**Product**

A tracked inspection robot for solar greenhouses. It patrols the walkways unmanned, logs the climate and photographs the crop, so that growers needn't walk every house daily.

**Users and volume**

- Research parks and large growers; 60 a year
- Middle price: cost matters, but a failed patrol costs more

**Where it works**

- Wet paving, −20 to 50 °C, dripping condensate; it isn't hosed down
- It follows the painted stripe and reads the tags already in the floor
- Width 520 mm at most; it turns round in a 1 m passage
- It parks under a bench with 1.05 m of clear height
- It crosses 25 mm hoses and ramps of 1 in 8
- Mass 60 kg at most, for lifting by two people

**What it does**

- Patrols at 0.2 m/s; moves at 0.65 m/s with an attendant
- Runs 4 hours on a charge
- Raises its camera by at least 500 mm, to a lens height of at least 1.4 m, within 40 s
- Looks all round, and from level to 75° up
- Carries 2 kg at the camera head and 5 kg of instruments on its deck
- Logs temperature, humidity, pressure, carbon dioxide and daylight

**Safety and service**

- On patrol it stops within 15 mm of touching anything ahead or behind
- A 50 N sideways push on the raised head doesn't tip it on level ground
- An emergency stop cuts travel and lift
- One person can push it away with a dead battery
- One person changes the battery in 10 minutes with hand tools

**Maker**

A small sheet-metal and machine shop. There is no budget for moulds or stamping dies, and one fitter assembles each robot.

**Design reasoning**

**What the walkway and the raised head ask**

I size the drive at the brief's limit: 60 kg plus 7 kg of instruments, 657 N.

- Turning on the spot is the hardest duty. With 400 mm of track on the ground, 340 mm between tracks and a friction of 0.7, each track needs 0.7 × 657 × 0.4 / 4 / 0.34 = 135 N. At the sprocket's 82.8 mm pitch radius that is 11.2 N m.
- A 1 in 8 ramp asks only 82 N from both tracks.
- A track skids at 0.7 × 657 / 2 = 230 N. With pretension and weight, I allow 700 N across the sprocket's axis and 900 N across the idler's, which feels the tight run twice in reverse.
- A side push tips the loaded robot at 657 × 0.215 / 1.563 = 90 N at the raised ball. I take those 90 N as the mast's load case.

**Fitting a tall reach under a low bench**

| Choice | Taken | Weighed | Why it loses |
|---|---|---|---|
| Mast | two stages of 300 mm | one of 500 mm | 262 to the tube's foot + 500 + 200 of guide + 138 of head = 1,100 mm, over the bench's 1,050 |
| Lift | telescopic screw | ropes and pulleys | needs a brake, and can't push a sticking tube down |
| Track motors | right-angle, side by side | in line, across the tub | motor, brake and encoder alone take 2 × 122 mm of 203 |
| Camera lead | coil outside the mast | coil inside | only 5 mm lie between screw and inner tube |
| Pan | one turn, wound flat cable | slip ring | an added bought part for turns nobody asked for |

A narrow steel tub between the tracks holds battery, motors and power parts. An aluminium body above them holds the signal electronics.

**Tracks that don't load the gearboxes**

Each 24 V, 150 W gearmotor gives 14 N m, and 28 at peak, against 11.2 needed. Its hollow output only turns the 20 mm shaft; two 6004 bearings in a flanged housing take the track's pull. The outer one carries 700 × 61 / 24 = 1.8 kN. At 75 rpm the 13-tooth, 40 mm pitch sprocket gives 0.65 m/s.

Three road wheels and a return roller a side stand on a 4 mm carrier. A hose under one wheel may put 330 N on it, 62 mm out: 20 N m. The M8 screw holds the 19 mm hexagon foot shut from about 2.2 kN of clamping, which an M8 gives easily. There is no suspension. The idler's plate slides 7 mm forward to tension the track and 24 mm back to change it.

**Stopping within a rubber edge**

From 0.2 m/s on wet paving (friction 0.4) the robot skids 0.2² / (2 × 0.4 × 9.81) = 5 mm. With 3 mm to trip the edge and 2 mm of delay, that makes 10 mm; down the ramp it is 12.5. The edge gives 14. From 0.65 m/s the skid alone is 54 mm, so the drivers hold 0.2 m/s by a wired input, which only an attendant's key lifts.

Each bumper blocks travel its way and leaves the other free. A stop button at either end cuts tracks and lift and closes the brakes; with the rear one alone, anyone caught in front would have to reach 0.7 m across the robot. Each brake holds 0.5 × 40 = 20 N m; the ramp asks 3.4.

**A mast that lifts and locks itself**

Tubes of 58, 48 and 39 mm slide in acetal with 0.4 mm of play. Raised, each stage keeps over 200 mm of guide, so play moves the ball about 3 mm either way.

Allowing 200 N at the head for payload, dirt and snags, at a friction of 0.15 the Tr14 × 3 screw takes 0.29 N m and the Tr24 × 3 one 0.45. The motor gives 1 N m. At 200 rpm both stages rise 10 mm/s, so the full lift takes 30 s. The lower thread's 4.4° lead locks above a friction of 0.074.

**An eye that sheds drips**

Two geared steppers of 0.034 N m move the ball; 0.034 / 0.05 = 0.7 N at its surface stalls them, so fingers are safe. A floating stop ring allows 364° of pan. A shutter closes the foot of the slot when the eye looks up, and the bowl drains. The climate probe sits in a louvred stack behind the mast, with the daylight sensor on top.

**Making sixty a year without moulds**

| Pieces | Material | Process, and what it asks |
|---|---|---|
| Tub and its end plates | S235, 2.5 mm | laser, brake, weld; shallow chines let the channel clear the brake's ram |
| Carriers | S235, 4 mm | laser; black zinc, which doesn't settle under screws as paint would |
| Covers, deck, hood, hatch, guards | 5052, mostly 2 mm | laser, brake; covers' mitres and hood welded |
| Bearing housings, sprocket hubs, mast foot, lift carrier, head collar | 6061 | turned; bearing seats in one chucking |
| Axles, drive shafts | 303 | turned |
| Lift screws | 304 | rolled thread below, cut thread on the tube |
| Lift carrier's threaded liner, top nut, spindle hub | phosphor bronze | turned, tapped or milled |
| Mast tubes | 6063 | sawn cold-drawn tube |
| Wheels, sprockets, bushes | acetal | turned, milled |
| Camera shells | PA12 | nylon powder printing |
| Louvres, base, cap | ASA | printed on their flat tops |

Tracks, gearmotors, steppers, bearings, battery, drivers, lamps and sensors are bought.

Sheet edges are rounded to about 0.5 mm before coating; left square, they could cut hands and would shed paint. The model draws them square.

**Leads and supply**

The 24 V, 20 Ah pack holds 480 Wh. Drive and logic have separate rails, so a stop leaves computing and sensing alive. Leads pass between tub and body through two bushed holes in the electronics tray. The camera gets 12 V through a coiled cord of 72 turns, 252 mm closed.

**Building and opening it**

Tub, running gear and power parts come first. The lift screws go on the floor plate, and the tubes over them from the inside out. That floor closes the tub; deck, covers, side panels and head follow.

The battery's top lies at 144.5 mm and the apron's edge at 149, so the pack slides straight out of the nose.

**Check against the brief**

- Width: met, 458 mm over the guard screws. Parked height: met, under 1,013 mm.
- Turning: about 0.87 m across if it pivots about the tracks' middle, but over 1 m if the pivot lies more than 70 mm behind that. To be tested, and the weight shifted if it does.
- Mass: met on paper. The budget is 45 kg; the pieces add up to about 52. To be weighed. Lifting by two: missed, as there are no handles.
- Hoses: met, 34 mm clear under the hatch's foot screws. Ramp: met by torque and brakes.
- Speeds: met, 0.2 and 0.65 m/s.
- Four hours: missed in the cold and with age, as 480 Wh / 120 W = 4.0 h leaves no reserve for either. To be tested.
- Lens: met, 600 mm of lift to 1,563 mm, in 30 s.
- View: met, a full turn, and 5° down to 85° up.
- Head load: the lift bears it, at 0.29 + 0.45 = 0.74 of its motor's 1 N m. The mast isn't shown to: its 90 N case puts 90 × 1.34 = 121 N m on the 3 mm floor and, once the tube leans on its ring, the 2 mm deck; the bending of both is to be worked out before release. The printed camera bracket, whose two wall holes are the only fixing for instruments there, is to be tested. Deck load: to be tested on the 2 mm sheet. Four M4 studs hold the instruments; loose ones would need a friction of 0.7 when the tracks skid on dry paving, more than wet paint gives.
- Stopping: 12.5 mm down the ramp by calculation, at a friction of 0.4, over the middle 390 mm. Missed at the outer 34 mm each side, where nothing switches, and for things that pass under the edges, below 257 mm in front and 230 behind, or over them, above 273 and 246. Under a friction of 0.35, which algae may bring, the ramp takes more than the edge's 14 mm; patrol must then be slower there, which the buyer is still to be asked. To be tested on algae.
- Side push: met; the empty robot tips at 45 × 9.81 × 0.215 / 1.563 = 61 N.
- Emergency stop: met, by a button at either end; the small camera motors stay live.
- Stripe, tags and climate values: a sensor for each; to be tested.
- Dead battery: a T-handle opens both brakes; the pushing force is to be tested.
- Battery change: eight screws, two of them under the belly and three behind the apron. To be timed.
- Climate: seals and drains are sized for drips; to be tested from −20 to 50 °C. The ball's slot stays open, so it bears drips but no hose.
- Cost: not costed; parts and the one fitter's hours are to be priced for 60 a year before release.

There is one more weak spot. The raised cord stretches to 995 / 252 = 3.95 times its closed length, where it is good for four. It needs more turns, for which its parked run of 395 mm has room; they aren't in the model yet.

**What I do next**

None of this is in the model that follows yet, and all three hold up its release:

1. Stopping: toes can pass under the edges to the tracks. Each end needs touch sensing over its full width, from just over hose height to the deck, and so do mast, head and climate stack; its travel, its clearance at a ramp's foot, the turn, the battery's way out and free reach to the stop buttons, main switch and brake handle are to be worked out.
2. Lifting: the steel tub needs four handles, clear of the battery's way. The tracks hide its sides and the hatch fills its nose, so the handles' places and the load's path are to be worked out.
3. Four hours: any loss to cold or age misses them. The pack must grow, sized from its maker's figures for −20 °C and old cells; that costs mass and room in the tub.

design.py (build123d, millimetres) builds the pieces and their assembly, and ends with product, the parts list, where each made piece names the folder of its shop programs. Its other words: bodies: what moves as one, the first standing still; joins: how the copies of a body hold; joints: a tree, each at 0 in the pose drawn; stops: copies that meet at the end of a range; couples: gears, screws, belts and cables; followers: pushed along until they touch; rolls: how it runs on the floor; cables: drawn only; order: each copy with the way it comes from, and how far; show: about six seconds of the product at work; along: threaded on before the wire is fixed; pushed: stays until it is moved on; carries: the load of its use; yearly: how many are made in a year; spec: the ratings, loads, sizes and flows of such a product; drives: what moves each axis; tools: tool points with their payload. Part 1 of 5:

FILE: design.py
"""Tracked greenhouse inspection robot. Forward is -y; the robot's left side is at +x."""

import math

from build123d import *


UP, DOWN, FRONT, BACK = (0, 0, 1), (0, 0, -1), (0, -1, 0), (0, 1, 0)
SIDES = (1, -1)
PITCH = {3: 0.5, 4: 0.7, 5: 0.8, 6: 1.0, 8: 1.25}  # ISO 261 coarse threads
CLEAR = {3: 3.4, 4: 4.5, 5: 5.5, 6: 6.6, 8: 9.0}  # ISO 273 medium clearance holes
CLINCH = {3: (4.2, 6.3, 1.5), 4: (5.4, 7.9, 2), 5: (6.4, 8.7, 2), 6: (8.7, 11, 4)}  # self-clinching nuts: hole, body, height
STANDOFF_HOLE, WASHER_T = {3: 4.2, 4: 7.1}, 1.6
B6004, B6201, B6000, B6802 = (20, 42, 12), (12, 32, 10), (10, 26, 8), (15, 24, 5)  # ISO 15: bore, outside, width

# Tracks and wheels
TRACK_X, TRACK_W, TRACK_PITCH, TEETH = 170, 100, 40, 13
END_Y, AXLE_Z = 200, 100
WHEEL_R, CARCASS_R, TREAD_R, WHEEL_W = 78, 88, 100, 32
PITCH_R = TEETH * TRACK_PITCH / (2 * math.pi)
LINKS = TEETH + 4 * END_Y // TRACK_PITCH
TREAD_SHIFT, BAR_W, STUDS = 10, 90, ((12, 10), (37, 14))
LUG_FROM, LUG_W, LUG_H = 17, 12, 12  # two rows of drive lugs
ROAD_D, ROAD_Y, ROAD_STEP = 70, 12, 80  # the front wheel leaves the idler room to slide back
ROAD_Z, RETURN_Z = AXLE_Z - WHEEL_R + ROAD_D / 2, AXLE_Z + WHEEL_R - ROAD_D / 2
ROAD_WHEELS = (*[(ROAD_Y + k * ROAD_STEP, ROAD_Z) for k in (-1, 0, 1)], (40, RETURN_Z))  # the last carries the top run
WHEEL_IN, WHEEL_OUT = TRACK_X - WHEEL_W / 2, TRACK_X + WHEEL_W / 2
ROAD_SEAT, BEARING_PRESS = 11, 0.16  # acetal outgrows steel by 0.12 at 50 C
IDLER_HOLE_D, IDLER_HOLE_R, IDLER_HOLES = 36, 46, 6  # a key reaches the slide screws through them
GUARD_X, GUARD_T, GUARD_R = 222, 2, 80
GUARD_SLOTS = ((-100, 122, 70), (-35, 78, 50), (110, 118, 60))  # dirt slots: y, z, length
RIB_Y, RIB_L, RIB_LEG = 69, 398, 18  # stiffens the guard over the sprocket
RIB_STUDS = [(0, s * y) for s in SIDES for y in (62, 187)]
KEY_HOLE = 10  # lets a driver through to a screw

# Tub
TUB_T, TUB_X, TUB_Z, TUB_TOP, TUB_FLANGE_X = 2.5, 104, 38, 221, 130
NOSE_Y, TAIL_Y = -250, 280
TUB_CHINE = 6  # two shallow bends, so that the deep channel clears the brake's ram
TUB_IN, TUB_FLOOR = TUB_X - TUB_T, TUB_Z + TUB_T
FLOOR_SCREWS = [(s * 118, y) for s in SIDES for y in (-205, -50, 110, 260)]
CARRIER_T, CARRIER_Y, CARRIER_Z = 4, (-242, 254), (42, 162)
CARRIER_X = TUB_X + CARRIER_T
CARRIER_SCREWS = [(ROAD_Y + k * ROAD_STEP / 2, ROAD_Z) for k in (-3, -1, 1, 3)] + [(y, 150) for y in (-120, -40, 120)]  # each road axle lies between two
CARRIER_WINDOWS = ((-184, 100, 84, 36), (-56, 110, 148, 60), (87, 104, 118, 48))  # y, z, length, height
ROAD_SPIGOT_D, ROAD_HEAD_HOLE = 11, 17.5  # the axle's screw clamps the carrier alone, and its washer passes the tub's wall
TENSION_X, TENSION_DROP, TENSION_TRAVEL, NOSE_X, EAR_X, EAR_H = 114, 27, 7, 115, 125, 30
SLIDE_T, SLIDE_Y, SLIDE_H = 12, (-30, 62), 78
IDLER_SLACK = 24  # slid back so far, the idler gives 48 mm of slack; the track's lugs pass over it with 38
SLIDE_SCREW_Y, SLIDE_SCREW_Z = (20, 46), 30  # from the idler's axis
SLIDE_SCREWS = [(y, s * SLIDE_SCREW_Z) for y in SLIDE_SCREW_Y for s in SIDES]
SLIDE_SLOT_Y = (SLIDE_SCREW_Y[0] - IDLER_SLACK, SLIDE_SCREW_Y[1] + TENSION_TRAVEL)
ROD_L, ROD_IN = 60, 14
SOCKET_Z, SOCKET_HOLE, SOCKET_SCREW_X = 91, 20.5, 16  # GX20 diamond-flange socket
HATCH_TOP, NOSE_WINDOW_X, NOSE_WINDOW_Z = 204, 88, (48, 186)  # the battery's way out
HATCH_GASKET_T, HATCH_GAP = 5, 3.5  # five standoffs set the gap, and so the gasket's squeeze
HATCH_SCREWS = [(s * 96, z) for s in SIDES for z in (132, 195)] + [(0, 195)]  # the upper three are behind the apron
HATCH_Y, HATCH_FOOT_Y, HATCH_FOOT_END = NOSE_Y - HATCH_GAP, -238, -229  # its foot is screwed under the belly
HATCH_FOOT_SCREWS = [(s * 70, HATCH_FOOT_Y) for s in SIDES]

HOUSING_D, HOUSING_FLANGE_D, HOUSING_FLANGE_T, HOUSING_X = 56, 96, 8, (98.5, 150)
GEARBOX_SCREWS = [(a * 28, b * 28) for a in SIDES for b in SIDES]
DRIVE_BEARING_X, CIRCLIP_X, SEAL_X = (103, 127), 139.05, 142.5
SHAFT_X, SHAFT_STEP_X, STUB_D = (45, 182), 101, 15
MOTOR_KEY, HUB_KEY = (5, 32, 72, 3), (6, 25, 166, 3.5)  # DIN 6885: width, length, middle, depth in the shaft
HUB_X, HUB_D, HUB_FLANGE_D, HUB_SCREW_R, HUB_SCREWS = (152, 174, 184), 40, 92, 38, 6
SPROCKET_W, SPROCKET_WEB, SPROCKET_RECESS_D, POCKET_R, POCKET_W, POCKET_FILLET = 60, 14, 114, 64.5, (12, 22), 3.5
END_WASHER_D, END_WASHER_T = 32, 4

BATTERY, BATTERY_Y, SHEET_T = (170, 216, 95), -95, 2  # so low that it slides straight out under the apron
PAD_X, PAD_T, PAD_SQUEEZE = 55, 8, 1
BATTERY_Z = TUB_FLOOR + SHEET_T + PAD_T - PAD_SQUEEZE
STRAP_W, STRAP_STUD_Y, STRAP_END_Y, BATTERY_LIP = 40, 126, 136, 22
BACKSTOP_W, STRAP_TONGUE, TRAY_WINDOW = 56, 24, (64, 200)
STRAP_SCREW, STRAP_STUD = (-PAD_X, BATTERY_Y - STRAP_STUD_Y), (0, BATTERY_Y + STRAP_STUD_Y)
DRIVER_Y, DRIVER_Z, DRIVER_SCREW = 125, 187, (45, 19)  # its screws lie above the track
TAIL_Z, FUSE_X, SWITCH_X, CONTACTOR_SCREW = 180, 58, -56, 15
LOGIC_FUSE_Z, CHARGE_FUSE_Z = 134, 66
CHOPPER_Y, CHOPPER_SCREW_Y = 20, 25
SHUNT_Y, SHUNT_Z, SHUNT_SCREW_Y = 25, DRIVER_Z + DRIVER_SCREW[1], 30
READER, READER_Y, READER_STUD_Y, READER_FLANGE_T = (60, 84, 14), 100, 50, 3
READER_STUDS = [(0, READER_Y + e * READER_STUD_Y) for e in SIDES]
WEEP_D, WEEP_Y = 4, (HATCH_FOOT_Y, 255)

# Body
FLOOR_T = 3
FLOOR_Z = TUB_TOP + FLOOR_T
BODY_X, BODY_FRONT, BODY_REAR, FACET = 217, -230, 300, 49
BODY_Y, BODY_HALF = (BODY_FRONT + BODY_REAR) / 2, (BODY_REAR - BODY_FRONT) / 2
SKIN_Z, SHOULDER_Z, CHAMFER, RIM_W, RIM_DROP, SEAM = TUB_TOP - 1, 453, 13, 14, 8, 0.25
FLOOR_INSET = SHEET_T + 0.4  # the skin comes down outside the floor's edge, and drips clear of it
MITRE = math.tan(math.radians(22.5))
SETBACK = 2 * SHEET_T * MITRE
DECK_Z, DECK_X, DECK_RISE, DECK_INSET = 454, 191, 10, 8
DECK_TOP = DECK_Z + SHEET_T
DECK_LIP_H, DECK_LIP_INSET = 16, 11  # a lip at each end carries the gasket's push, behind the lamps' nuts
GASKET_INSET, GASKET_T, DECK_DAM = (16, 24), 14, (11, 9.5)  # the dam closes each corner against the gasket, 7 deep
RIDGE_SEAL, RIDGE_SQUEEZE, RIDGE_SEAL_L = 6, 1.8, 410
DRAIN_D, DRAIN_WALL, DRAIN_Z = 10, 1, (TUB_TOP - 5, DECK_TOP - 4)
DRAIN_HOLE, DRAIN_SINK, DRAIN_HEAD_L = 13, 16, 16
DRAINS = [(s * 158, BODY_Y + e * 209) for s in SIDES for e in SIDES]  # one in each corner, over the tracks
INSTRUMENT_STUDS = [(s * 140, y) for s in SIDES for y in (-58, 2)]  # between mast and climate unit
POST_Z, POST_H = (FLOOR_Z + DECK_Z) / 2, DECK_Z - FLOOR_Z
POST_X, POST_Y = BODY_X - SHEET_T, BODY_HALF - FACET - SHEET_T * MITRE
POST_LEGS, POST_TAB, POST_TAB_HOLES = (32, 58), (12, 44), ((34, 22), (34, 48))
FACET_SCREW, SIDE_SCREW = (17, 76), (33, 99)  # from the post's corner, and above and below its middle
LAMP_X, LAMP_Z, LAMP_THREAD, BEZEL_D, BEZEL_T = 96.5, 406, 50, 70, 2.5
GRILLE_X, GRILLE_Z, GRILLE_STEP, GRILLE_HOLE, SPEAKER_STUD_X = 23, 356, 6, 3, 57
FAN_Y, FAN_Z, FAN_HOLE, FAN_PITCH = 115, 325, 76, 71.5  # 80 mm fan
FAN_LOUVRES, FAN_LOUVRE_PITCH, FAN_LOUVRE_GAP = 11, 6.5, 4.5
FILTER_D, FILTER_T = 80, 4
METER_Y, METER_Z, METER_CUT, METER_SCREWS = -50, 332, (120, 76), (138, 74)
STOP_Z, ANTENNA_X, REAR_SONAR = 400, -110, (90, 300)
REAR_BUMPER_Z, REAR_BUMPER_GAP = 238, 22  # it leads the stop button by its whole travel
BUTTON_HOLE, SONAR_HOLE, GLAND_HOLE = 22.3, 20.4, 12.4  # IEC 60947-5-1 22 mm mounting; M20; M12
PANEL_NUTS = {12: (17, 4), 20: (26, 4), 22: (27, 4), LAMP_THREAD: (60, 8)}  # thread: across flats, height

# Light hood
HOOD_X, HOOD_Y, HOOD_TOP, HOOD_NOSE, HOOD_BOTTOM = 167, -363, 329, 284, 225
APRON_X, APRON_WAIST, APRON_BOTTOM = 110, 191, 149
SONAR_X, SONAR_Z, BUMPER_Z, BUMPER_X = 62, 230, 265, 212
BUMPER_CAP_R, BUMPER_CAP_L = 9.5, 17
BUMPER_SCREWS, BUMPER_THREAD, BUMPER_LEAD_X = (-140, 0, 140), 8, -100
STRUT_X, STRUT_Z, STRUT_GAP = 106, (155, 180, 250), 1  # lowest at the apron, lowest at the tub, top
HOOD_SCREWS = [(s * 130, z) for s in SIDES for z in (245, 305)]
HOOD_LEAD_Z, BUSH_HOLE = 270, 22
GUIDE_Y, GUIDE_Z, GUIDE_NUT_Z, GUIDE_SCREW_X, GUIDE_W = -300, 284, 262, 15, 50
GUIDE_NUTS = [(s * GUIDE_SCREW_X, GUIDE_NUT_Z) for s in SIDES]

TRAY_X, TRAY_Y, TRAY_LAP = 100, (-62, 262), 20
TRAY_Z = FLOOR_Z + SHEET_T
TRAY_SCREWS = [(s * (TRAY_X - TRAY_LAP / 2), y) for s in SIDES for y in (TRAY_Y[0] + TRAY_LAP / 2, TRAY_Y[1] - TRAY_LAP / 2)]
TRAY_BUSH_Y = (-26, 112)
BOARD, BOARD_Y, BOARD_Z = (150, 90, 1.6), 40, FLOOR_Z + 10
BOARD_HOLES = [(x, b * 40) for x in (-70, 70) for b in SIDES] + [(0, -24), (0, 24)]
SOCKETS = {
    "lamp 2": (-58, -37), "sonar 2": (-45, -37), "bumper": (-32, -37), "home": (-20.5, -37), "lift": (-5, -37), "reader": (13, -37), "front stop": (26, -37),
    "sonar 1": (39, -37), "lamp 1": (52, -37), "climate": (67, -18), "meter": (67, 0), "fan": (67, 16),
    "sonar 4": (-56, 37), "computer": (-42, 37), "drive 2": (-25, 37), "supply": (-10, 37), "contactor": (2, 37), "drive 1": (17.2, 37),
    "stop": (35, 37), "converter": (47.5, 37), "sonar 3": (57.5, 37), "rear bumper": (-67, 16), "release": (-67, 1), "key": (-67, -15),
}
COMPUTER_AT, COMPUTER_SCREWS = (-25, 190), [(a * 42, b * 35) for a in SIDES for b in SIDES]
CONVERTER_AT, CONVERTER_SCREWS = (64, 190), [(0, b * 24) for b in SIDES]

# Mast
MAST_Y, STROKE, LEAD = -128, 300, 3
OUTER_D, MIDDLE_D, INNER_D, TUBE_WALL = 58, 48, 39, 2.5  # cold-drawn tubes to EN 754-7, true to 0.15
OUTER_Z, MIDDLE_Z, INNER_Z = (236, 783), (262, 809), (302, 875)
BUSH_FLANGE_T, BUSH_L, RING_L = 4, 26, 30
SLIDE_PLAY = 0.4  # at -20 C, on the thickest tube, 0.08 of it is left
WIPER_T, WIPER_W, WIPER_GRIP = 1.5, 2.2, 0.3  # thick, wide, and drawn into its tube
WIPER_ROOM, WIPER_GROOVE_Z = 2.8, (1, 2.85)  # the wiper fills two thirds of its groove
KEY_DROP, KEY_SCREW_L, KEY_CLEAR, PIN_HOLE = 12, 6, 0.4, 5.2
KEYWAY_W, KEYWAY_DEPTH, KEYWAY_OVERRUN = 3.7, 1.5, 3  # for the 3.5 dog of an ISO 4028 M5
KEY_ANGLE, MAGNET_ANGLE, RING_SCREW_ANGLES, TUBE_SCREW_ANGLES = 90, 270, (0, 180), (0, 90, 180, 270)
INNER_TURN = 45  # the inner tube's key screw stands beside the middle tube's keyway
FOOT_PLATE, FOOT_T, FOOT_SCREW, FOOT_HOLE, FOOT_CUT = 100, 6, 40, 21, 66
FOOT_Z = FLOOR_Z + FOOT_T
FOOT_TAP_R, TUBE_SCREW_Z, LIFT_SCREW = 21, 246, 26
GUTTER_D, GUTTER_Z, BARB_Z, BARB_ANGLE = 34, 256, 259, 180
HOSE_D, HOSE_BORE, HOSE_X = 6, 4, -150  # it ends over the right track
SPINDLE_D, HOLLOW_D = 14, 24  # Tr 14 x 3 and Tr 24 x 3
DECK_RING_D, DECK_RING_T, DECK_RING_SPIGOT, DECK_RING_SCREW_R = 97, 6, (68, 4), 41
GLAND_X = 63
COIL_R, COIL_WIRE = 6.5, 3.5  # coiled PUR cord that stretches to four times its closed length; two cores of 0.34 mm2
COIL_TURNS = 72

# Climate unit, heights above the deck
SHIELD_Y, LOUVRES, LOUVRE_PITCH, LOUVRE_R, LOUVRE_DROP, LOUVRE_BORE_R, PLASTIC_T = 130, 5, 18, (89, 103), 14, 62, 2
LOUVRE_EDGE = 1  # a blunt rim
BASE_Z, BASE_R, BASE_LIP, BASE_FOOT_W = (4, 22), 107, 4, 40
CAP_Z, CAP_R, CAP_LIP_R = (108, 182), (101, 103), 106
STACK_TOP = BASE_Z[1] + LOUVRES * LOUVRE_PITCH
TIE_R, TIE_BOSS_D, TIE_L, TIE_INSERT, TIE_SEAL_T = 74, 12, 130, (6, 8), 1
LIGHT_X, PORT_ANGLE, PORT_Z, PORT_D = 42, -119, 158, 30

# Head
HEAD_TURN, PAN_POSE, TILT_POSE, TILT_RANGE = -35, -12, 10, (-5, 85)
COLLAR_D, COLLAR_Z, COLLAR_FLAT, COLLAR_SCREW_Z, COLLAR_SCREW_ANGLES = 54, (838, 883), 24, 853, (-32, 88)
COLLAR_SINK = 7.5
COLLAR_TAP_R = 13
PLATE_R, PLATE_T, PLATE_TAIL, PLATE_SINK = 47, 15, (34, 48), 5
PLATE_TOP = COLLAR_Z[1] + PLATE_T
BRACKET_SCREWS = ((-37, -8), (37, -8), (0, 38))
LEAD_TIE_R, LEAD_TIE_ANGLE, LEAD_TIE_SPREAD = 41, 26, 5
BALL_R, BALL_Z, BALL_AHEAD, BALL_WALL, BALL_FOOT, BALL_SEAM = 50, 963, 13, 2.5, -45, -18
SHELF_R, SHELF_GAP, UPRIGHT_Y, UPRIGHT_W, UPRIGHT_TOP = 53, 3, (55, 65), 76, 51
SHELF_TOP, SHELF_NOTCH, SHELF_NOTCH_H = BALL_Z + BALL_FOOT - PLATE_TOP, (-49, -33), 2  # the notch in its skirt lies between these angles
BOWL_PEG_R, BOWL_PEG_D, BOWL_PEG_H = 17, 7, 6
SLOT_HALF, SLOT_BEVEL, SLOT_ENDS, EYE_R, EYE_X, EYE_SPAN = 24, 3.6, (13, 68), 45, 25, (-60, 118)
WINDOW_D, WINDOW_T, WINDOW_Y, STATUS_D, STATUS_Z = 22, 1, -42.6, 2, -14.5
SHUTTER_R, SHUTTER_X, SHUTTER_T, SHUTTER_SPAN, SHUTTER_LAP = (41.2, 42.6), 22.2, 2.5, 41, 2
EYE_DAM_R, EYE_DAM_SPAN = 46.8, 3
EYE_LUG_R, EYE_LUG_SPAN = (9, 14), (58, 70)  # picks up the shutter
PAN_BEARING_Z, PAN_FACE_Z, TILT_FACE_X = -41.5, -33, 19
STEPPER_OFFSET, STEPPER_EARS, STEPPER_SHAFT = 7.5, 15.5, (5, 3, 10)  # 24BYJ48: shaft, across its flats, length
YOKE_X, YOKE_T, YOKE_W, DOME_SCREW, DOME_BOSS_Z, DOME_TAB_T = (25.5, -29.5), 4, 16, (35, 16), -13, 2
JACK_D, JACK_R, JACK_ANGLE, JACK_Z = 7, (35, 43), 130, -33
WELL_R, WELL_Z, WELL_BOTTOM, WELL_DRAIN_D = 20, -46.5, -52.5, 3  # holds the pan's flat cable
PIT_R, PIT_Z, PAN_SCREW_X = 14, -49.5, 5.5  # holds the pan's post and stop ring
DRUM_R, REEL_Z, SPIRAL_TURNS, SPIRAL_ANGLE = 13.5, (-43.2, -42), 4.5, 125
STOP_RING_R, STOP_RING_T, STOP_TOOTH, STOP_SWING = (9, 11.6), 2, 14, 16
MODULE_Y, MODULE_SCREW = -24, 14


# Modelling helpers


def at(point, axis=UP, across=None):
    """A place whose z points along axis."""
    return Plane(point, x_dir=across, z_dir=axis).location


def polar(r, angle):
    return r * math.cos(math.radians(angle)), r * math.sin(math.radians(angle))


def circle_of(r, count, start=90):
    return [polar(r, start + k * 360 / count) for k in range(count)]


def square_of(x, y=None):
    return [(a * x, b * (y or x)) for a in SIDES for b in SIDES]


def post(d, z0, z1, places=((0, 0),), mode=Mode.ADD):
    """Cylinders along z."""
    with Locations(*[(x, y, (z0 + z1) / 2) for x, y in places]):
        Cylinder(d / 2, abs(z1 - z0), mode=mode)


def block(x, y, z, radius=0, mode=Mode.ADD):
    """A box between pairs of coordinates, its upright edges rounded."""
    with BuildSketch(Plane.XY.offset(min(z))) as plan:
        with Locations((sum(x) / 2, sum(y) / 2)):
            size = abs(x[1] - x[0]), abs(y[1] - y[0])
            RectangleRounded(*size, radius) if radius else Rectangle(*size)
    extrude(plan.sketch, abs(z[1] - z[0]), mode=mode)


def pins(d, length, axis, *starts, mode=Mode.ADD):
    """Cylinders from points along an axis."""
    with Locations(*[at(p, axis) for p in starts]):
        Cylinder(d / 2, length, align=(Align.CENTER, Align.CENTER, Align.MIN), mode=mode)


def holes(d, depth, axis, *starts):
    pins(d, depth, axis, *starts, mode=Mode.SUBTRACT)


def tapped(d, depth, axis, *starts):
    """Blind threads, drilled three pitches deeper."""
    holes(d, depth, axis, *starts)
    holes(d - PITCH[d], depth + 3 * PITCH[d], axis, *starts)


def countersink_d(d):
    """For an ISO 10642 head, 0.1 under the face."""
    return round(2.24 * d + 0.2, 2)


def countersinks(d, axis, *starts):
    top = countersink_d(d) / 2
    with Locations(*[at(p, axis) for p in starts]):
        Cone(top, d / 2, top - d / 2, align=(Align.CENTER, Align.CENTER, Align.MIN), mode=Mode.SUBTRACT)


def hexagon(flats, z0, z1):
    with BuildSketch(Plane.XY.offset(z0)) as plan:
        RegularPolygon(flats / 2, 6, major_radius=False)
    extrude(plan.sketch, z1 - z0)


def chamfered(profile):
    """The (diameter, z) corners of a turned profile; a third number chamfers that corner."""
    out = []
    for k, (d, z, *size) in enumerate(profile):
        if not size:
            out.append((d, z))
            continue
        for other in (profile[k - 1], profile[(k + 1) % len(profile)]):
            dr, dz = (other[0] - d) / 2, other[1] - z
            f = size[0] / math.hypot(dr, dz)
            out.append((d + 2 * dr * f, z + dz * f))
    return out


def outline(points, plane=Plane.XY):
    """A polygon; a third number rounds that corner."""
    flat = [p[:2] for p in points]
    area = sum(a[0] * b[1] - a[1] * b[0] for a, b in zip(flat, flat[1:] + flat[:1]))
    with BuildSketch(plane) as shape:
        Polygon(*(flat if area > 0 else flat[::-1]), align=None)
        for x, y, *radius in points:
            if radius:
                fillet(shape.vertices().sort_by_distance((x, y, 0))[0], radius[0])
    return shape.sketch


def sector(radii, start, end, plane=Plane.XY):
    """A piece of a ring between two angles."""
    with BuildSketch(plane) as shape:
        with BuildLine():
            inner, outer = (CenterArc((0, 0), r, start, end - start) for r in radii)
            Line(inner @ 0, outer @ 0)
            Line(inner @ 1, outer @ 1)
        make_face()
    return shape.sketch


def half_section(profile):
    return outline([(d / 2, z) for d, z in chamfered(profile)], Plane.XZ)


def ring(bore, outside, length, edge=0.3):
    return [(bore, 0, edge), (outside, 0, edge), (outside, length, edge), (bore, length, edge)]


def bent(path, t, plane):
    """The section of a sheet that lies left of path, bent at an inside radius of t."""
    ways = [(Vector(*b) - Vector(*a)).normalized() for a, b in zip(path, path[1:])]
    near, far = [], []
    for point, a, b in zip(path, [ways[0], *ways], [*ways, ways[-1]]):
        other, turn = Vector(*point) + Vector(-a.Y - b.Y, a.X + b.X) * (t / (1 + a.dot(b))), a.cross(b).Z
        radii = ((2 * t,), (t,)) if turn > 0.01 else ((t,), (2 * t,)) if turn < -0.01 else ((), ())
        near.append((*point, *radii[0]))
        far.append((other.X, other.Y, *radii[1]))
    return outline(near + far[::-1], plane)


def fold(plane, a, b, angle, t=SHEET_T):
    """Bends the edge a-b of a sheet toward its plane's +z. Gives the flange's plane: x along the bend, y away from it."""
    start, end = plane.from_local_coords(a), plane.from_local_coords(b)
    edge, half = Plane((start + end) / 2, x_dir=end - start, z_dir=plane.z_dir), (end - start).length / 2
    axis = Axis(edge.origin + edge.z_dir * 2 * t, edge.x_dir)
    revolve(outline([(-half, 0), (half, 0), (half, t), (-half, t)], Plane(edge.origin, x_dir=edge.x_dir, z_dir=-edge.y_dir)), axis, angle)
    normal = edge.z_dir.rotate(Axis((0, 0, 0), edge.x_dir), angle)
    return Plane(axis.position - normal * 2 * t, x_dir=edge.x_dir, z_dir=normal)


def flange(plane, root, tip, length, corner=(), t=SHEET_T):
    """A flange that narrows from half-width root to half-width tip."""
    extrude(outline([(-root, 0), (root, 0), (tip, length, *corner), (-tip, length, *corner)], plane), t)


def octagon(inset=0.0):
    """The body's plan, from its front left corner round by the rear."""
    x, cut = BODY_X - inset, FACET - inset * (1 - MITRE)
    front, rear = BODY_FRONT + inset, BODY_REAR - inset
    half = [(x - cut, front), (x, front + cut), (x, rear - cut), (x - cut, rear)]
    return half + [(-a, b) for a, b in half[::-1]]


CORNERS = [(s, e) for s in SIDES for e in (-1, 1)]
POST_FEET = [(s * (POST_X - u), BODY_Y + e * (POST_Y - v)) for s, e in CORNERS for u, v in POST_TAB_HOLES]


# Chassis


def make_tub():
    with BuildPart() as tub:
        lip = TUB_TOP - TUB_T
        half = [(TUB_X - TUB_CHINE, TUB_Z), (TUB_X, TUB_Z + TUB_CHINE), (TUB_X, lip), (TUB_FLANGE_X, lip)]
        path = [(-x, z) for x, z in half[::-1]] + half
        extrude(bent(path, TUB_T, Plane.XZ.offset(TUB_T - TAIL_Y)), TAIL_Y - NOSE_Y - 2 * TUB_T)
        for d, places in (
            (CLINCH[6][0], [*CARRIER_SCREWS, *[(y - END_Y, AXLE_Z + z) for y, z in SLIDE_SCREWS]]),
            (ROAD_HEAD_HOLE, ROAD_WHEELS),
            (HOUSING_D + 0.4, [(END_Y, AXLE_Z)]),
            (CLEAR[6], [(END_Y + y, AXLE_Z + z) for y, z in GEARBOX_SCREWS]),
            (CLEAR[4], [(DRIVER_Y + e * DRIVER_SCREW[0], DRIVER_Z + DRIVER_SCREW[1]) for e in SIDES]),
        ):
            holes(d, 2 * TUB_X, (1, 0, 0), *[(-TUB_X, y, z) for y, z in places])
        holes(CLINCH[5][0], TUB_T, DOWN, *[(x, y, TUB_TOP) for x, y in FLOOR_SCREWS])
        holes(CLEAR[4], TUB_T, (1, 0, 0), *[(-TUB_X, SHUNT_Y + e * SHUNT_SCREW_Y, SHUNT_Z) for e in SIDES])
        holes(CLEAR[4], TUB_T, (-1, 0, 0), *[(TUB_X, CHOPPER_Y + e * CHOPPER_SCREW_Y, SHUNT_Z) for e in SIDES])
        post(CLINCH[5][0], TUB_Z, TUB_FLOOR, [STRAP_SCREW], Mode.SUBTRACT)
        post(CLINCH[4][0], TUB_Z, TUB_FLOOR, HATCH_FOOT_SCREWS, Mode.SUBTRACT)
        post(5, TUB_Z, TUB_FLOOR, [STRAP_STUD], Mode.SUBTRACT)
        post(4, TUB_Z, TUB_FLOOR, READER_STUDS, Mode.SUBTRACT)
        x, y = (size / 2 + 0.5 for size in READER[:2])
        block((-x, x), (READER_Y - y, READER_Y + y), (TUB_Z, TUB_FLOOR), 3, Mode.SUBTRACT)
        holes(WEEP_D, TUB_T, UP, *[(0, y, TUB_Z) for y in WEEP_Y])
    return tub.part


def make_nose_plate():
    ear_z = AXLE_Z - TENSION_DROP
    with BuildPart() as plate:
        half = [(NOSE_X, TUB_Z, 5), (NOSE_X, ear_z - EAR_H / 2, 3), (EAR_X, ear_z - EAR_H / 2, 6), (EAR_X, ear_z + EAR_H / 2, 6), (NOSE_X, ear_z + EAR_H / 2, 3), (NOSE_X, TUB_TOP)]
        extrude(outline(half + [(-x, *rest) for x, *rest in half[::-1]], Plane.XZ), TUB_T)
        holes(CLEAR[6], TUB_T, FRONT, *[(s * TENSION_X, 0, ear_z) for s in SIDES])
        holes(STANDOFF_HOLE[4], TUB_T, FRONT, *[(x, 0, z) for x, z in HATCH_SCREWS])
        with BuildSketch(Plane.XZ):
            with Locations((0, sum(NOSE_WINDOW_Z) / 2)):
                RectangleRounded(2 * NOSE_WINDOW_X, NOSE_WINDOW_Z[1] - NOSE_WINDOW_Z[0], 3)
        extrude(amount=TUB_T, mode=Mode.SUBTRACT)
    return plate.part


def make_battery_hatch():
    """Closes the nose. Its foot is bent back under the belly, so that it presses its gasket along the sill too."""
    with BuildPart() as hatch:
        extrude(bent([(HATCH_FOOT_END, TUB_Z), (HATCH_Y, TUB_Z), (HATCH_Y, HATCH_TOP)], SHEET_T, Plane.YZ), TUB_X, both=True)
        fillet(hatch.edges().filter_by(Axis.Y).group_by(Axis.Z)[-1] + hatch.edges().filter_by(Axis.Z).group_by(Axis.Y)[-1], 4)
        holes(CLEAR[4], SHEET_T, FRONT, *[(x, HATCH_Y, z) for x, z in HATCH_SCREWS])
        holes(SOCKET_HOLE, SHEET_T, FRONT, (0, HATCH_Y, SOCKET_Z))
        holes(CLEAR[3], SHEET_T, FRONT, *[(s * SOCKET_SCREW_X, HATCH_Y, SOCKET_Z) for s in SIDES])
        post(CLEAR[4], TUB_Z - SHEET_T, TUB_Z, [*HATCH_FOOT_SCREWS, (0, WEEP_Y[0])], Mode.SUBTRACT)
    return hatch.part


def make_hatch_gasket():
    """A closed frame of sponge rubber round the nose's window, at its free thickness."""
    with BuildPart() as gasket:
        with BuildSketch(Plane.XZ):
            for x, (low, high), radius, mode in ((TUB_X, (TUB_Z + SHEET_T, HATCH_TOP), 4, Mode.ADD), (NOSE_WINDOW_X, NOSE_WINDOW_Z, 3, Mode.SUBTRACT)):
                with Locations((0, (low + high) / 2)):
                    RectangleRounded(2 * x, high - low, radius, mode=mode)
            with Locations(*HATCH_SCREWS):
                Circle(STANDOFF_HOLE[4] / 2 + 0.2, mode=Mode.SUBTRACT)
        extrude(amount=HATCH_GASKET_T)
    return gasket.part


def make_tail_plate():
    with BuildPart() as plate:
        half = [(TUB_X - TUB_CHINE, TUB_Z, 2 * TUB_T), (TUB_X, TUB_Z + TUB_CHINE, 2 * TUB_T), (TUB_X, TUB_TOP)]
        extrude(outline(half + [(-x, *rest) for x, *rest in half[::-1]], Plane.XZ), TUB_T)
        holes(BUTTON_HOLE, TUB_T, FRONT, (SWITCH_X, 0, TAIL_Z))
        holes(SONAR_HOLE, TUB_T, FRONT, (FUSE_X, 0, TAIL_Z), (0, 0, LOGIC_FUSE_Z), (0, 0, CHARGE_FUSE_Z))
        holes(CLEAR[4], TUB_T, FRONT, *[(s * CONTACTOR_SCREW, 0, TAIL_Z) for s in SIDES])
        holes(GLAND_HOLE, TUB_T, FRONT, (0, 0, AXLE_Z))
    return plate.part


def make_carrier():
    with BuildPart() as carrier:
        with BuildSketch(Plane.YZ):
            with Locations((sum(CARRIER_Y) / 2, sum(CARRIER_Z) / 2)):
                RectangleRounded(CARRIER_Y[1] - CARRIER_Y[0], CARRIER_Z[1] - CARRIER_Z[0], 40)
            for y, z, length, height in CARRIER_WINDOWS:
                with Locations((y, z)):
                    RectangleRounded(length, height, 12, mode=Mode.SUBTRACT)
        extrude(amount=CARRIER_T)
        screws = [*CARRIER_SCREWS, *[(y - END_Y, AXLE_Z + z) for y, z in SLIDE_SCREWS], *[(END_Y + y, AXLE_Z + z) for y, z in GEARBOX_SCREWS]]
        for d, places in ((CLEAR[6], screws), (ROAD_SPIGOT_D + 0.3, ROAD_WHEELS), (HOUSING_D + 0.4, [(END_Y, AXLE_Z)])):
            holes(d, CARRIER_T, (1, 0, 0), *[(0, y, z) for y, z in places])
    return carrier.part


def make_track_guard():
    with BuildPart() as guard:
        with BuildSketch(Plane.YZ):
            with Locations((0, AXLE_Z)):
                SlotCenterToCenter(2 * END_Y, 2 * GUARD_R)
            with Locations((-END_Y, AXLE_Z)):
                SlotCenterToCenter(2 * TENSION_TRAVEL, CLEAR[6], mode=Mode.SUBTRACT)
            for y, z, length in GUARD_SLOTS:
                with Locations((y, z)):
                    SlotOverall(length, 11, mode=Mode.SUBTRACT)
        extrude(amount=GUARD_T)
        holes(CLEAR[6], GUARD_T, (1, 0, 0), *[(0, y, z) for y, z in ROAD_WHEELS])
        holes(KEY_HOLE, GUARD_T, (1, 0, 0), *[(0, y - END_Y, AXLE_Z + z) for y, z in SLIDE_SCREWS])
        holes(4, GUARD_T, (1, 0, 0), *[(0, RIB_Y + y, AXLE_Z + z) for z, y in RIB_STUDS])
    return guard.part


def make_guard_rib():
    with BuildPart() as rib:
        extrude(bent([(-8, 0), (RIB_LEG - 8, 0), (RIB_LEG - 8, RIB_LEG)], SHEET_T, Plane.XZ), RIB_L / 2, both=True)
        post(CLEAR[4], 0, SHEET_T, RIB_STUDS, Mode.SUBTRACT)
    return rib.part


# Running gear. Each round piece lies along its own z, which is measured from the robot's middle plane, or from one end for spacers, sleeves and the end washer

SLEEVE_END_T, SPACER_PLAY, SEAT_RELIEF = 4, 0.8, 1
AXLE_END, AXLE_NECK = GUARD_X - SLEEVE_END_T - 1, WHEEL_IN - 4
ROAD_BEARING_X = (WHEEL_IN + ROAD_SEAT - B6201[2], WHEEL_OUT - ROAD_SEAT)
IDLER_BEARING_X = (WHEEL_IN, WHEEL_OUT - B6004[2])
ROAD_HEX, IDLER_HEX, IDLER_SPIGOT, AXLE_THREAD, FOOT_THREAD = 19, 27, (20, 3), 14, 18


def axle_profile(spigot, foot, shoulder_d, seat, bore):
    """Spigot, hexagon, the inner ring's shoulder and a g6 journal."""
    d, length = spigot
    return [(0, foot - length), (d, foot - length, 0.5), (d, foot), (40, foot), (40, AXLE_NECK), (shoulder_d, AXLE_NECK), (shoulder_d, seat), (bore - 0.01, seat), (bore - 0.01, AXLE_END, 0.8), (0, AXLE_END)]


ROAD_AXLE = axle_profile((ROAD_SPIGOT_D, CARRIER_T - 0.5), CARRIER_X, 17, ROAD_BEARING_X[0], B6201[0])
IDLER_AXLE = axle_profile((IDLER_SPIGOT[0] - 0.1, IDLER_SPIGOT[1]), CARRIER_X + SLIDE_T, 25, IDLER_BEARING_X[0], B6004[0])


def stub_axle(profile, flats):
    with BuildPart() as axle:
        hexagon(flats, profile[0][1], AXLE_END)
        revolve(half_section(profile), Axis.Z, mode=Mode.INTERSECT)
        tapped(8, FOOT_THREAD, UP, (0, 0, profile[0][1]))
        tapped(6, AXLE_THREAD, DOWN, (0, 0, AXLE_END))
    return axle.part


def make_road_axle():
    return stub_axle(ROAD_AXLE, ROAD_HEX)


def make_idler_axle():
    return stub_axle(IDLER_AXLE, IDLER_HEX)


def wheel_profile(d, bearing, seat, spacer_d):
    """Its waist holds the spacer within 0.4 of the axis, so that the axle's chamfer finds it; a relief on either side clears the inner rings."""
    bore, shoulder, waist = bearing[1] - BEARING_PRESS, bearing[1] - 5, spacer_d + SPACER_PLAY
    steps = [(bore, seat), (shoulder, seat), (shoulder, seat + SEAT_RELIEF), (waist, seat + SEAT_RELIEF)]
    outside = [(bore, WHEEL_IN, 0.6), (d, WHEEL_IN, 2), (d, WHEEL_OUT, 2), (bore, WHEEL_OUT, 0.6)]
    return outside + [(size, WHEEL_OUT - z) for size, z in steps] + [(size, WHEEL_IN + z) for size, z in steps[::-1]]


def capped(bore, outside, length):
    """A sleeve whose closed end backs the guard under its screw."""
    floor = length - SLEEVE_END_T
    return [(bore, 0, 0.3), (outside, 0, 0.3), (outside, length, 0.3), (CLEAR[6], length, 0.3), (CLEAR[6], floor), (bore, floor)]


ROAD_TUBE, IDLER_TUBE = (12.2, 16), (20.2, 25)  # bore and outside of spacers and sleeves
ROAD_WHEEL = wheel_profile(ROAD_D, B6201, ROAD_SEAT, ROAD_TUBE[1])
IDLER = wheel_profile(2 * WHEEL_R, B6004, B6004[2], IDLER_TUBE[1])
ROAD_SPACER, ROAD_SLEEVE = ring(*ROAD_TUBE, WHEEL_W - 2 * ROAD_SEAT), capped(*ROAD_TUBE, GUARD_X - ROAD_BEARING_X[1] - B6201[2])
IDLER_SPACER, IDLER_SLEEVE = ring(*IDLER_TUBE, WHEEL_W - 2 * B6004[2]), capped(*IDLER_TUBE, GUARD_X - WHEEL_OUT)
SEAL_SLEEVE = ring(20.04, 25, HUB_X[0] - DRIVE_BEARING_X[1] - B6004[2], 0.5)
END_WASHER = ring(CLEAR[8], END_WASHER_D, END_WASHER_T, 0.5)


def turned(profile):
    with BuildPart() as piece:
        revolve(half_section(profile), Axis.Z)
    return piece.part


def make_road_wheel():
    return turned(ROAD_WHEEL)


def make_road_spacer():
    return turned(ROAD_SPACER)


def make_road_sleeve():
    return turned(ROAD_SLEEVE)


def make_idler_spacer():
    return turned(IDLER_SPACER)


def make_idler_sleeve():
    return turned(IDLER_SLEEVE)


def make_seal_sleeve():
    return turned(SEAL_SLEEVE)


def make_end_washer():
    return turned(END_WASHER)


def make_idler():
    with BuildPart() as idler:
        revolve(half_section(IDLER), Axis.Z)
        post(IDLER_HOLE_D, WHEEL_IN, WHEEL_OUT, circle_of(IDLER_HOLE_R, IDLER_HOLES), Mode.SUBTRACT)
    return idler.part


SLIDE_CORNER, SLIDE_RECESS, ROD_THREAD = 5, IDLER_SPIGOT[1] + 0.5, ROD_IN + 2


def make_slide_plate():
    """Carries the idler. It has a thread for the tension rod on either side, so that it serves left and right."""
    with BuildPart() as plate:
        with BuildSketch():
            with Locations((0, sum(SLIDE_Y) / 2)):
                RectangleRounded(SLIDE_H, SLIDE_Y[1] - SLIDE_Y[0], SLIDE_CORNER)
            with Locations(*[(s * SLIDE_SCREW_Z, sum(SLIDE_SLOT_Y) / 2) for s in SIDES]):
                SlotCenterToCenter(SLIDE_SLOT_Y[1] - SLIDE_SLOT_Y[0], CLEAR[6], rotation=90, mode=Mode.SUBTRACT)
        extrude(amount=SLIDE_T)
        holes(CLEAR[8], SLIDE_T, UP, (0, 0, 0))
        countersinks(8, UP, (0, 0, 0))
        holes(IDLER_SPIGOT[0], SLIDE_RECESS, DOWN, (0, 0, SLIDE_T))
        tapped(6, ROD_THREAD, BACK, *[(s * TENSION_DROP, SLIDE_Y[0], TENSION_X - CARRIER_X) for s in SIDES])
    return plate.part


FLANGE_X = CARRIER_X + HOUSING_FLANGE_T
CIRCLIP_GROOVE = (44.5, 1.85)  # DIN 472, 42 x 1.75
HOUSING = [
    (36, HOUSING_X[0], 0.5), (HOUSING_D, HOUSING_X[0], 0.8), (HOUSING_D, CARRIER_X), (HOUSING_FLANGE_D, CARRIER_X, 0.5), (HOUSING_FLANGE_D, FLANGE_X, 0.5),
    (HOUSING_D - 2, FLANGE_X), (HOUSING_D - 2, HOUSING_X[1], 1), (B6004[1], HOUSING_X[1], 0.8), (B6004[1], DRIVE_BEARING_X[0]), (36, DRIVE_BEARING_X[0]),
]


def make_bearing_housing():
    with BuildPart() as housing:
        revolve(half_section(HOUSING), Axis.Z)
        post(CIRCLIP_GROOVE[0], CIRCLIP_X, CIRCLIP_X + CIRCLIP_GROOVE[1], mode=Mode.SUBTRACT)
        post(CLEAR[6], CARRIER_X, FLANGE_X, GEARBOX_SCREWS, Mode.SUBTRACT)
    return housing.part


JOURNAL_D, HUB_SEAT_D, COLLAR_X = B6004[0] + 0.01, B6004[0] - 0.02, (DRIVE_BEARING_X[0] + B6004[2], DRIVE_BEARING_X[1])
DRIVE_SHAFT = [
    (0, SHAFT_X[0]), (STUB_D - 0.02, SHAFT_X[0], 1), (STUB_D - 0.02, SHAFT_STEP_X), (JOURNAL_D, SHAFT_STEP_X, 0.8), (JOURNAL_D, COLLAR_X[0]), (25, COLLAR_X[0]), (25, COLLAR_X[1]),
    (JOURNAL_D, COLLAR_X[1]), (JOURNAL_D, COLLAR_X[1] + B6004[2]), (HUB_SEAT_D, COLLAR_X[1] + B6004[2] + 1), (HUB_SEAT_D, SHAFT_X[1], 1), (0, SHAFT_X[1]),
]
KEY_SEATS, KEY_PLAY = ((MOTOR_KEY, STUB_D), (HUB_KEY, B6004[0])), 0.2


def make_drive_shaft():
    with BuildPart() as shaft:
        revolve(half_section(DRIVE_SHAFT), Axis.Z)
        for (width, length, middle, depth), d in KEY_SEATS:
            with BuildSketch(Plane((0, d / 2 - depth, middle), x_dir=UP, z_dir=BACK)):
                SlotOverall(length + KEY_PLAY, width)
            extrude(amount=depth, mode=Mode.SUBTRACT)
        tapped(8, FOOT_THREAD, DOWN, (0, 0, SHAFT_X[1]))
    return shaft.part


HUB = [(B6004[0], HUB_X[0], 0.5), (HUB_D, HUB_X[0], 0.8), (HUB_D, HUB_X[1]), (HUB_FLANGE_D, HUB_X[1], 0.5), (HUB_FLANGE_D, HUB_X[2], 1), (B6004[0], HUB_X[2], 0.5)]
HUB_KEYWAY_TO = 12.8  # DIN 6885, 6 x 6 on a 20 shaft


def make_sprocket_hub():
    with BuildPart() as hub:
        revolve(half_section(HUB), Axis.Z)
        block((-HUB_KEY[0] / 2, HUB_KEY[0] / 2), (0, HUB_KEYWAY_TO), (HUB_X[0], HUB_X[2]), mode=Mode.SUBTRACT)
        post(6, HUB_X[1], HUB_X[2], circle_of(HUB_SCREW_R, HUB_SCREWS), Mode.SUBTRACT)
    return hub.part


SPROCKET_X, WEB_X = (TRACK_X - SPROCKET_W / 2, TRACK_X + SPROCKET_W / 2), HUB_X[1] - SPROCKET_WEB
SPROCKET = [
    (HUB_D + 0.1, WEB_X, 0.5), (SPROCKET_RECESS_D, WEB_X), (SPROCKET_RECESS_D, SPROCKET_X[0], 1), (2 * WHEEL_R, SPROCKET_X[0], 1),
    (2 * WHEEL_R, SPROCKET_X[1], 1), (SPROCKET_RECESS_D, SPROCKET_X[1], 1), (SPROCKET_RECESS_D, HUB_X[1]), (HUB_D + 0.1, HUB_X[1], 0.5),
]
POCKET = [(-POCKET_W[1] / 2, WHEEL_R + 1), (-POCKET_W[0] / 2, POCKET_R, POCKET_FILLET), (POCKET_W[0] / 2, POCKET_R, POCKET_FILLET), (POCKET_W[1] / 2, WHEEL_R + 1)]


def make_sprocket():
    """A plain drum between two toothed rims, whose pockets take the track's lugs."""
    with BuildPart() as sprocket:
        revolve(half_section(SPROCKET), Axis.Z)
        pocket = outline(POCKET)
        with BuildSketch(Plane.XY.offset(SPROCKET_X[0]), Plane.XY.offset(WHEEL_OUT)):
            with PolarLocations(0, TEETH):
                add(pocket)
        extrude(amount=(SPROCKET_W - WHEEL_W) / 2, mode=Mode.SUBTRACT)
        post(CLEAR[6], WEB_X, HUB_X[1], circle_of(HUB_SCREW_R, HUB_SCREWS), Mode.SUBTRACT)
    return sprocket.part




def make_battery_tray():
    half = BATTERY[0] / 2 + SHEET_T + 1
    with BuildPart() as tray:
        path = [(-half, BATTERY_LIP), (-half, 0), (half, 0), (half, BATTERY_LIP)]
        extrude(bent(path, SHEET_T, Plane.XZ), STRAP_END_Y, both=True)
        holes(CLEAR[5], SHEET_T, UP, *[(x, y - BATTERY_Y, 0) for x, y in (STRAP_SCREW, STRAP_STUD)])
        block(*[(-size / 2, size / 2) for size in TRAY_WINDOW], (0, SHEET_T), 6, Mode.SUBTRACT)
    return tray.part


STRAP_TOP = BATTERY[2] + PAD_T - PAD_SQUEEZE
STRAP_Y = BATTERY[1] / 2 + 0.5


def battery_hook(width, top):
    """A foot, an upright at the battery's end, and a tongue over its top."""
    with BuildPart() as hook:
        extrude(bent([(STRAP_Y - STRAP_TONGUE, top), (STRAP_Y, top), (STRAP_Y, 0), (STRAP_END_Y, 0)], SHEET_T, Plane.YZ), width / 2, both=True)
        holes(CLEAR[5], SHEET_T, UP, (0, STRAP_STUD_Y, 0))
    return hook.part


def make_battery_backstop():
    """Stays in the tub. The battery slides in under its tongue."""
    return battery_hook(BACKSTOP_W, STRAP_TOP + PAD_SQUEEZE + 0.3)


def make_battery_strap():
    """Presses the battery into its pads. One screw behind the hatch frees it."""
    return battery_hook(STRAP_W, STRAP_TOP)


def make_battery_pad():
    with BuildPart() as pad:
        block((-STRAP_W / 2, STRAP_W / 2), (5 - BATTERY[1] / 2, BATTERY[1] / 2 - 5), (0, PAD_T), 3)
    return pad.part

def make_floor():
    with BuildPart() as floor:
        root = BODY_FRONT + FLOOR_INSET
        tongue = [(-TUB_FLANGE_X, root, 2), (-TUB_FLANGE_X, NOSE_Y, 5), (TUB_FLANGE_X, NOSE_Y, 5), (TUB_FLANGE_X, root, 2)]
        extrude(outline([(*p, 4) for p in octagon(FLOOR_INSET)] + tongue), FLOOR_T)
        block((TRAY_LAP - TRAY_X, TRAY_X - TRAY_LAP), (TRAY_Y[0] + TRAY_LAP, TRAY_Y[1] - TRAY_LAP), (0, FLOOR_T), 8, Mode.SUBTRACT)
        block((-FOOT_CUT / 2, FOOT_CUT / 2), (MAST_Y - FOOT_CUT / 2, MAST_Y + FOOT_CUT / 2), (0, FLOOR_T), 6, Mode.SUBTRACT)
        post(CLEAR[5], 0, FLOOR_T, FLOOR_SCREWS, Mode.SUBTRACT)
        post(DRAIN_D + 1, 0, FLOOR_T, DRAINS, Mode.SUBTRACT)
        post(HOSE_D, 0, FLOOR_T, [(HOSE_X, MAST_Y)], Mode.SUBTRACT)
        post(CLINCH[4][0], 0, FLOOR_T, POST_FEET + TRAY_SCREWS, Mode.SUBTRACT)
        post(CLINCH[6][0], 0, FLOOR_T, [(x, MAST_Y + y) for x, y in square_of(FOOT_SCREW)], Mode.SUBTRACT)
    return floor.part


COMPUTER_HOLES = [(COMPUTER_AT[0] + x, COMPUTER_AT[1] + y) for x, y in COMPUTER_SCREWS]
CONVERTER_HOLES = [(CONVERTER_AT[0] + x, CONVERTER_AT[1] + y) for x, y in CONVERTER_SCREWS]
BOARD_POSTS = [(x, BOARD_Y + y) for x, y in BOARD_HOLES]


def make_electronics_tray():
    with BuildPart() as tray:
        block((-TRAY_X, TRAY_X), TRAY_Y, (0, SHEET_T), 6)
        post(CLEAR[4], 0, SHEET_T, TRAY_SCREWS + COMPUTER_HOLES + CONVERTER_HOLES, Mode.SUBTRACT)
        post(STANDOFF_HOLE[3], 0, SHEET_T, BOARD_POSTS, Mode.SUBTRACT)
        post(BUSH_HOLE, 0, SHEET_T, [(0, y) for y in TRAY_BUSH_Y], Mode.SUBTRACT)
    return tray.part


def make_controller_board():
    with BuildPart() as board:
        block((-BOARD[0] / 2, BOARD[0] / 2), (-BOARD[1] / 2, BOARD[1] / 2), (0, BOARD[2]))
        post(3.2, 0, BOARD[2], BOARD_HOLES, Mode.SUBTRACT)
    return board.part


SLANT = math.sqrt(0.5)
POST_NUTS = [((-FACET_SCREW[0] * SLANT, -FACET_SCREW[0] * SLANT, e * FACET_SCREW[1]), (SLANT, -SLANT, 0)) for e in SIDES]
POST_NUTS += [((0, SIDE_SCREW[0], e * SIDE_SCREW[1]), (1, 0, 0)) for e in SIDES]


def make_corner_post():
    """One leg lies behind a cover's facet, the other behind a side panel. It is alike at both ends, and so fits all corners."""
    half, width = POST_H / 2 - 2 * SHEET_T, (POST_LEGS[1] - POST_TAB[0]) / 2
    with BuildPart() as corner:
        extrude(bent([(-POST_LEGS[0] * SLANT, -POST_LEGS[0] * SLANT), (0, 0), (0, POST_LEGS[1])], SHEET_T, Plane.XY), half, both=True)
        leg = Plane((0, POST_TAB[0] + width, 0), x_dir=FRONT, z_dir=(-1, 0, 0))
        for e in SIDES:
            tab = fold(leg, (-e * width, e * half), (e * width, e * half), 90)
            flange(tab, width, width, POST_TAB[1] - 2 * SHEET_T, (4,))
        post(CLEAR[4], -POST_H / 2, POST_H / 2, [(-u, v) for u, v in POST_TAB_HOLES], Mode.SUBTRACT)
        for point, out in POST_NUTS:
            holes(CLINCH[4][0], SHEET_T, -Vector(out), point)
    return corner.part


# Skin. Covers and panels stand with their outer face on y = 0, looking toward -y.

WALL = Plane((0, 0, 0), x_dir=(-1, 0, 0), z_dir=BACK)
WALL_TOP = SHOULDER_Z - SETBACK


def mitred(half, inset):
    return half - inset * MITRE - SEAM


def rim(plane, half):
    """The chamfer, flat top and inner slope above one face of a cover."""
    widths = (half - SETBACK, mitred(half, CHAMFER + SETBACK), mitred(half, CHAMFER + RIM_W + SETBACK), mitred(half, CHAMFER + RIM_W + RIM_DROP))
    lengths = (CHAMFER / SLANT - 2 * SETBACK, RIM_W - 2 * SETBACK, RIM_DROP / SLANT - SETBACK)
    edge = WALL_TOP
    for root, tip, length in zip(widths, widths[1:], lengths):
        plane, edge = fold(plane, (-root, edge), (root, edge), 45), length
        flange(plane, root, tip, length)


def cover_shell():
    """A flat face between two facets, under a folded rim whose mitres are welded shut and dressed; the root gaps are drawn"""
    half, facet_half = BODY_X - FACET, FACET / SLANT / 2
    flat = half - SETBACK
    with BuildPart() as shell:
        extrude(outline([(-flat, SKIN_Z), (flat, SKIN_Z), (flat, WALL_TOP), (-flat, WALL_TOP)], WALL), SHEET_T)
        rim(WALL, half)
        for s in SIDES:
            ends = [(s * flat, WALL_TOP - 1), (s * flat, SKIN_Z)]
            fold(WALL, *ends[::s], 45)
            facet, w = Plane((s * (half + FACET / 2), FACET / 2, 0), x_dir=(-SLANT, -s * SLANT, 0), z_dir=(-s * SLANT, SLANT, 0)), facet_half - SETBACK
            extrude(outline([(-w, SKIN_Z), (w, SKIN_Z), (w, WALL_TOP), (-w, WALL_TOP)], facet), SHEET_T)
            rim(facet, facet_half)
            along = -s * (facet_half - SHEET_T * MITRE - FACET_SCREW[0])
            holes(CLEAR[4], SHEET_T, facet.z_dir, *[facet.from_local_coords((along, POST_Z + e * FACET_SCREW[1])) for e in SIDES])
    return shell.part


def make_front_cover():
    grille = [(0, 0)] + [p for k in (1, 2, 3) for p in circle_of(k * GRILLE_STEP, 6 * k)]
    with BuildPart() as cover:
        add(cover_shell())
        holes(LAMP_THREAD + 0.5, SHEET_T, BACK, *[(s * LAMP_X, 0, LAMP_Z) for s in SIDES])
        holes(BUTTON_HOLE, SHEET_T, BACK, (0, 0, LAMP_Z))
        holes(GRILLE_HOLE, SHEET_T, BACK, *[(s * GRILLE_X + x, 0, GRILLE_Z + z) for s in SIDES for x, z in grille])
        holes(3, SHEET_T, BACK, *[(s * SPEAKER_STUD_X, 0, GRILLE_Z) for s in SIDES])
        holes(CLEAR[4], SHEET_T, BACK, *[(x, 0, z) for x, z in HOOD_SCREWS + GUIDE_NUTS])
        block((-TUB_FLANGE_X - 1.5, TUB_FLANGE_X + 1.5), (0, SHEET_T), (SKIN_Z, FLOOR_Z + 0.5), mode=Mode.SUBTRACT)  # over the tub, in the hood's shelter
        holes(BUSH_HOLE, SHEET_T, BACK, *[(s * SONAR_X, 0, HOOD_LEAD_Z) for s in SIDES])
    return cover.part


def make_rear_cover():
    with BuildPart() as cover:
        add(cover_shell())
        holes(BUTTON_HOLE, SHEET_T, BACK, (0, 0, STOP_Z), (ANTENNA_X, 0, STOP_Z))
        holes(GLAND_HOLE, SHEET_T, BACK, (-ANTENNA_X, 0, STOP_Z), (BUMPER_LEAD_X, 0, REAR_BUMPER_Z))
        holes(CLEAR[4], SHEET_T, BACK, *[(x, 0, REAR_BUMPER_Z) for x in BUMPER_SCREWS])
        holes(SONAR_HOLE, SHEET_T, BACK, *[(s * REAR_SONAR[0], 0, REAR_SONAR[1]) for s in SIDES])
    return cover.part


def side_panel(s, fan_screw_hole):
    half = BODY_HALF - FACET
    w, fan_x = half - SHEET_T * MITRE - SEAM, s * (FAN_Y - BODY_Y)
    with BuildPart() as panel:
        extrude(outline([(-w, SKIN_Z), (w, SKIN_Z), (w, WALL_TOP - 2), (half - SETBACK, WALL_TOP), (SETBACK - half, WALL_TOP), (-w, WALL_TOP - 2)], WALL), SHEET_T)
        shoulder = fold(WALL, (SETBACK - half, WALL_TOP), (half - SETBACK, WALL_TOP), 45)
        flange(shoulder, half - SETBACK, mitred(half, CHAMFER + SETBACK), (CHAMFER - 0.5) / SLANT - SETBACK)
        holes(CLEAR[4], SHEET_T, BACK, *[(x, 0, POST_Z + z) for x, z in square_of(POST_Y - SIDE_SCREW[0], SIDE_SCREW[1])])
        holes(FAN_HOLE, SHEET_T, BACK, (fan_x, 0, FAN_Z))
        holes(fan_screw_hole, SHEET_T, BACK, *[(fan_x + x, 0, FAN_Z + z) for x, z in square_of(FAN_PITCH / 2)])
    return panel.part


def make_fan_panel():
    with BuildPart() as panel:
        add(side_panel(1, CLEAR[4]))
        with BuildSketch(Plane.XZ):
            with Locations((METER_Y - BODY_Y, METER_Z)):
                RectangleRounded(*METER_CUT, 2)
        extrude(amount=-SHEET_T, mode=Mode.SUBTRACT)
        holes(CLINCH[3][0], SHEET_T, BACK, *[(METER_Y - BODY_Y + x, 0, METER_Z + z) for x, z in square_of(METER_SCREWS[0] / 2, METER_SCREWS[1] / 2)])
    return panel.part


def make_vent_panel():
    return side_panel(-1, CLINCH[4][0])


TIES = circle_of(TIE_R, 3)
DECK_RING_SCREWS = circle_of(DECK_RING_SCREW_R, 3)
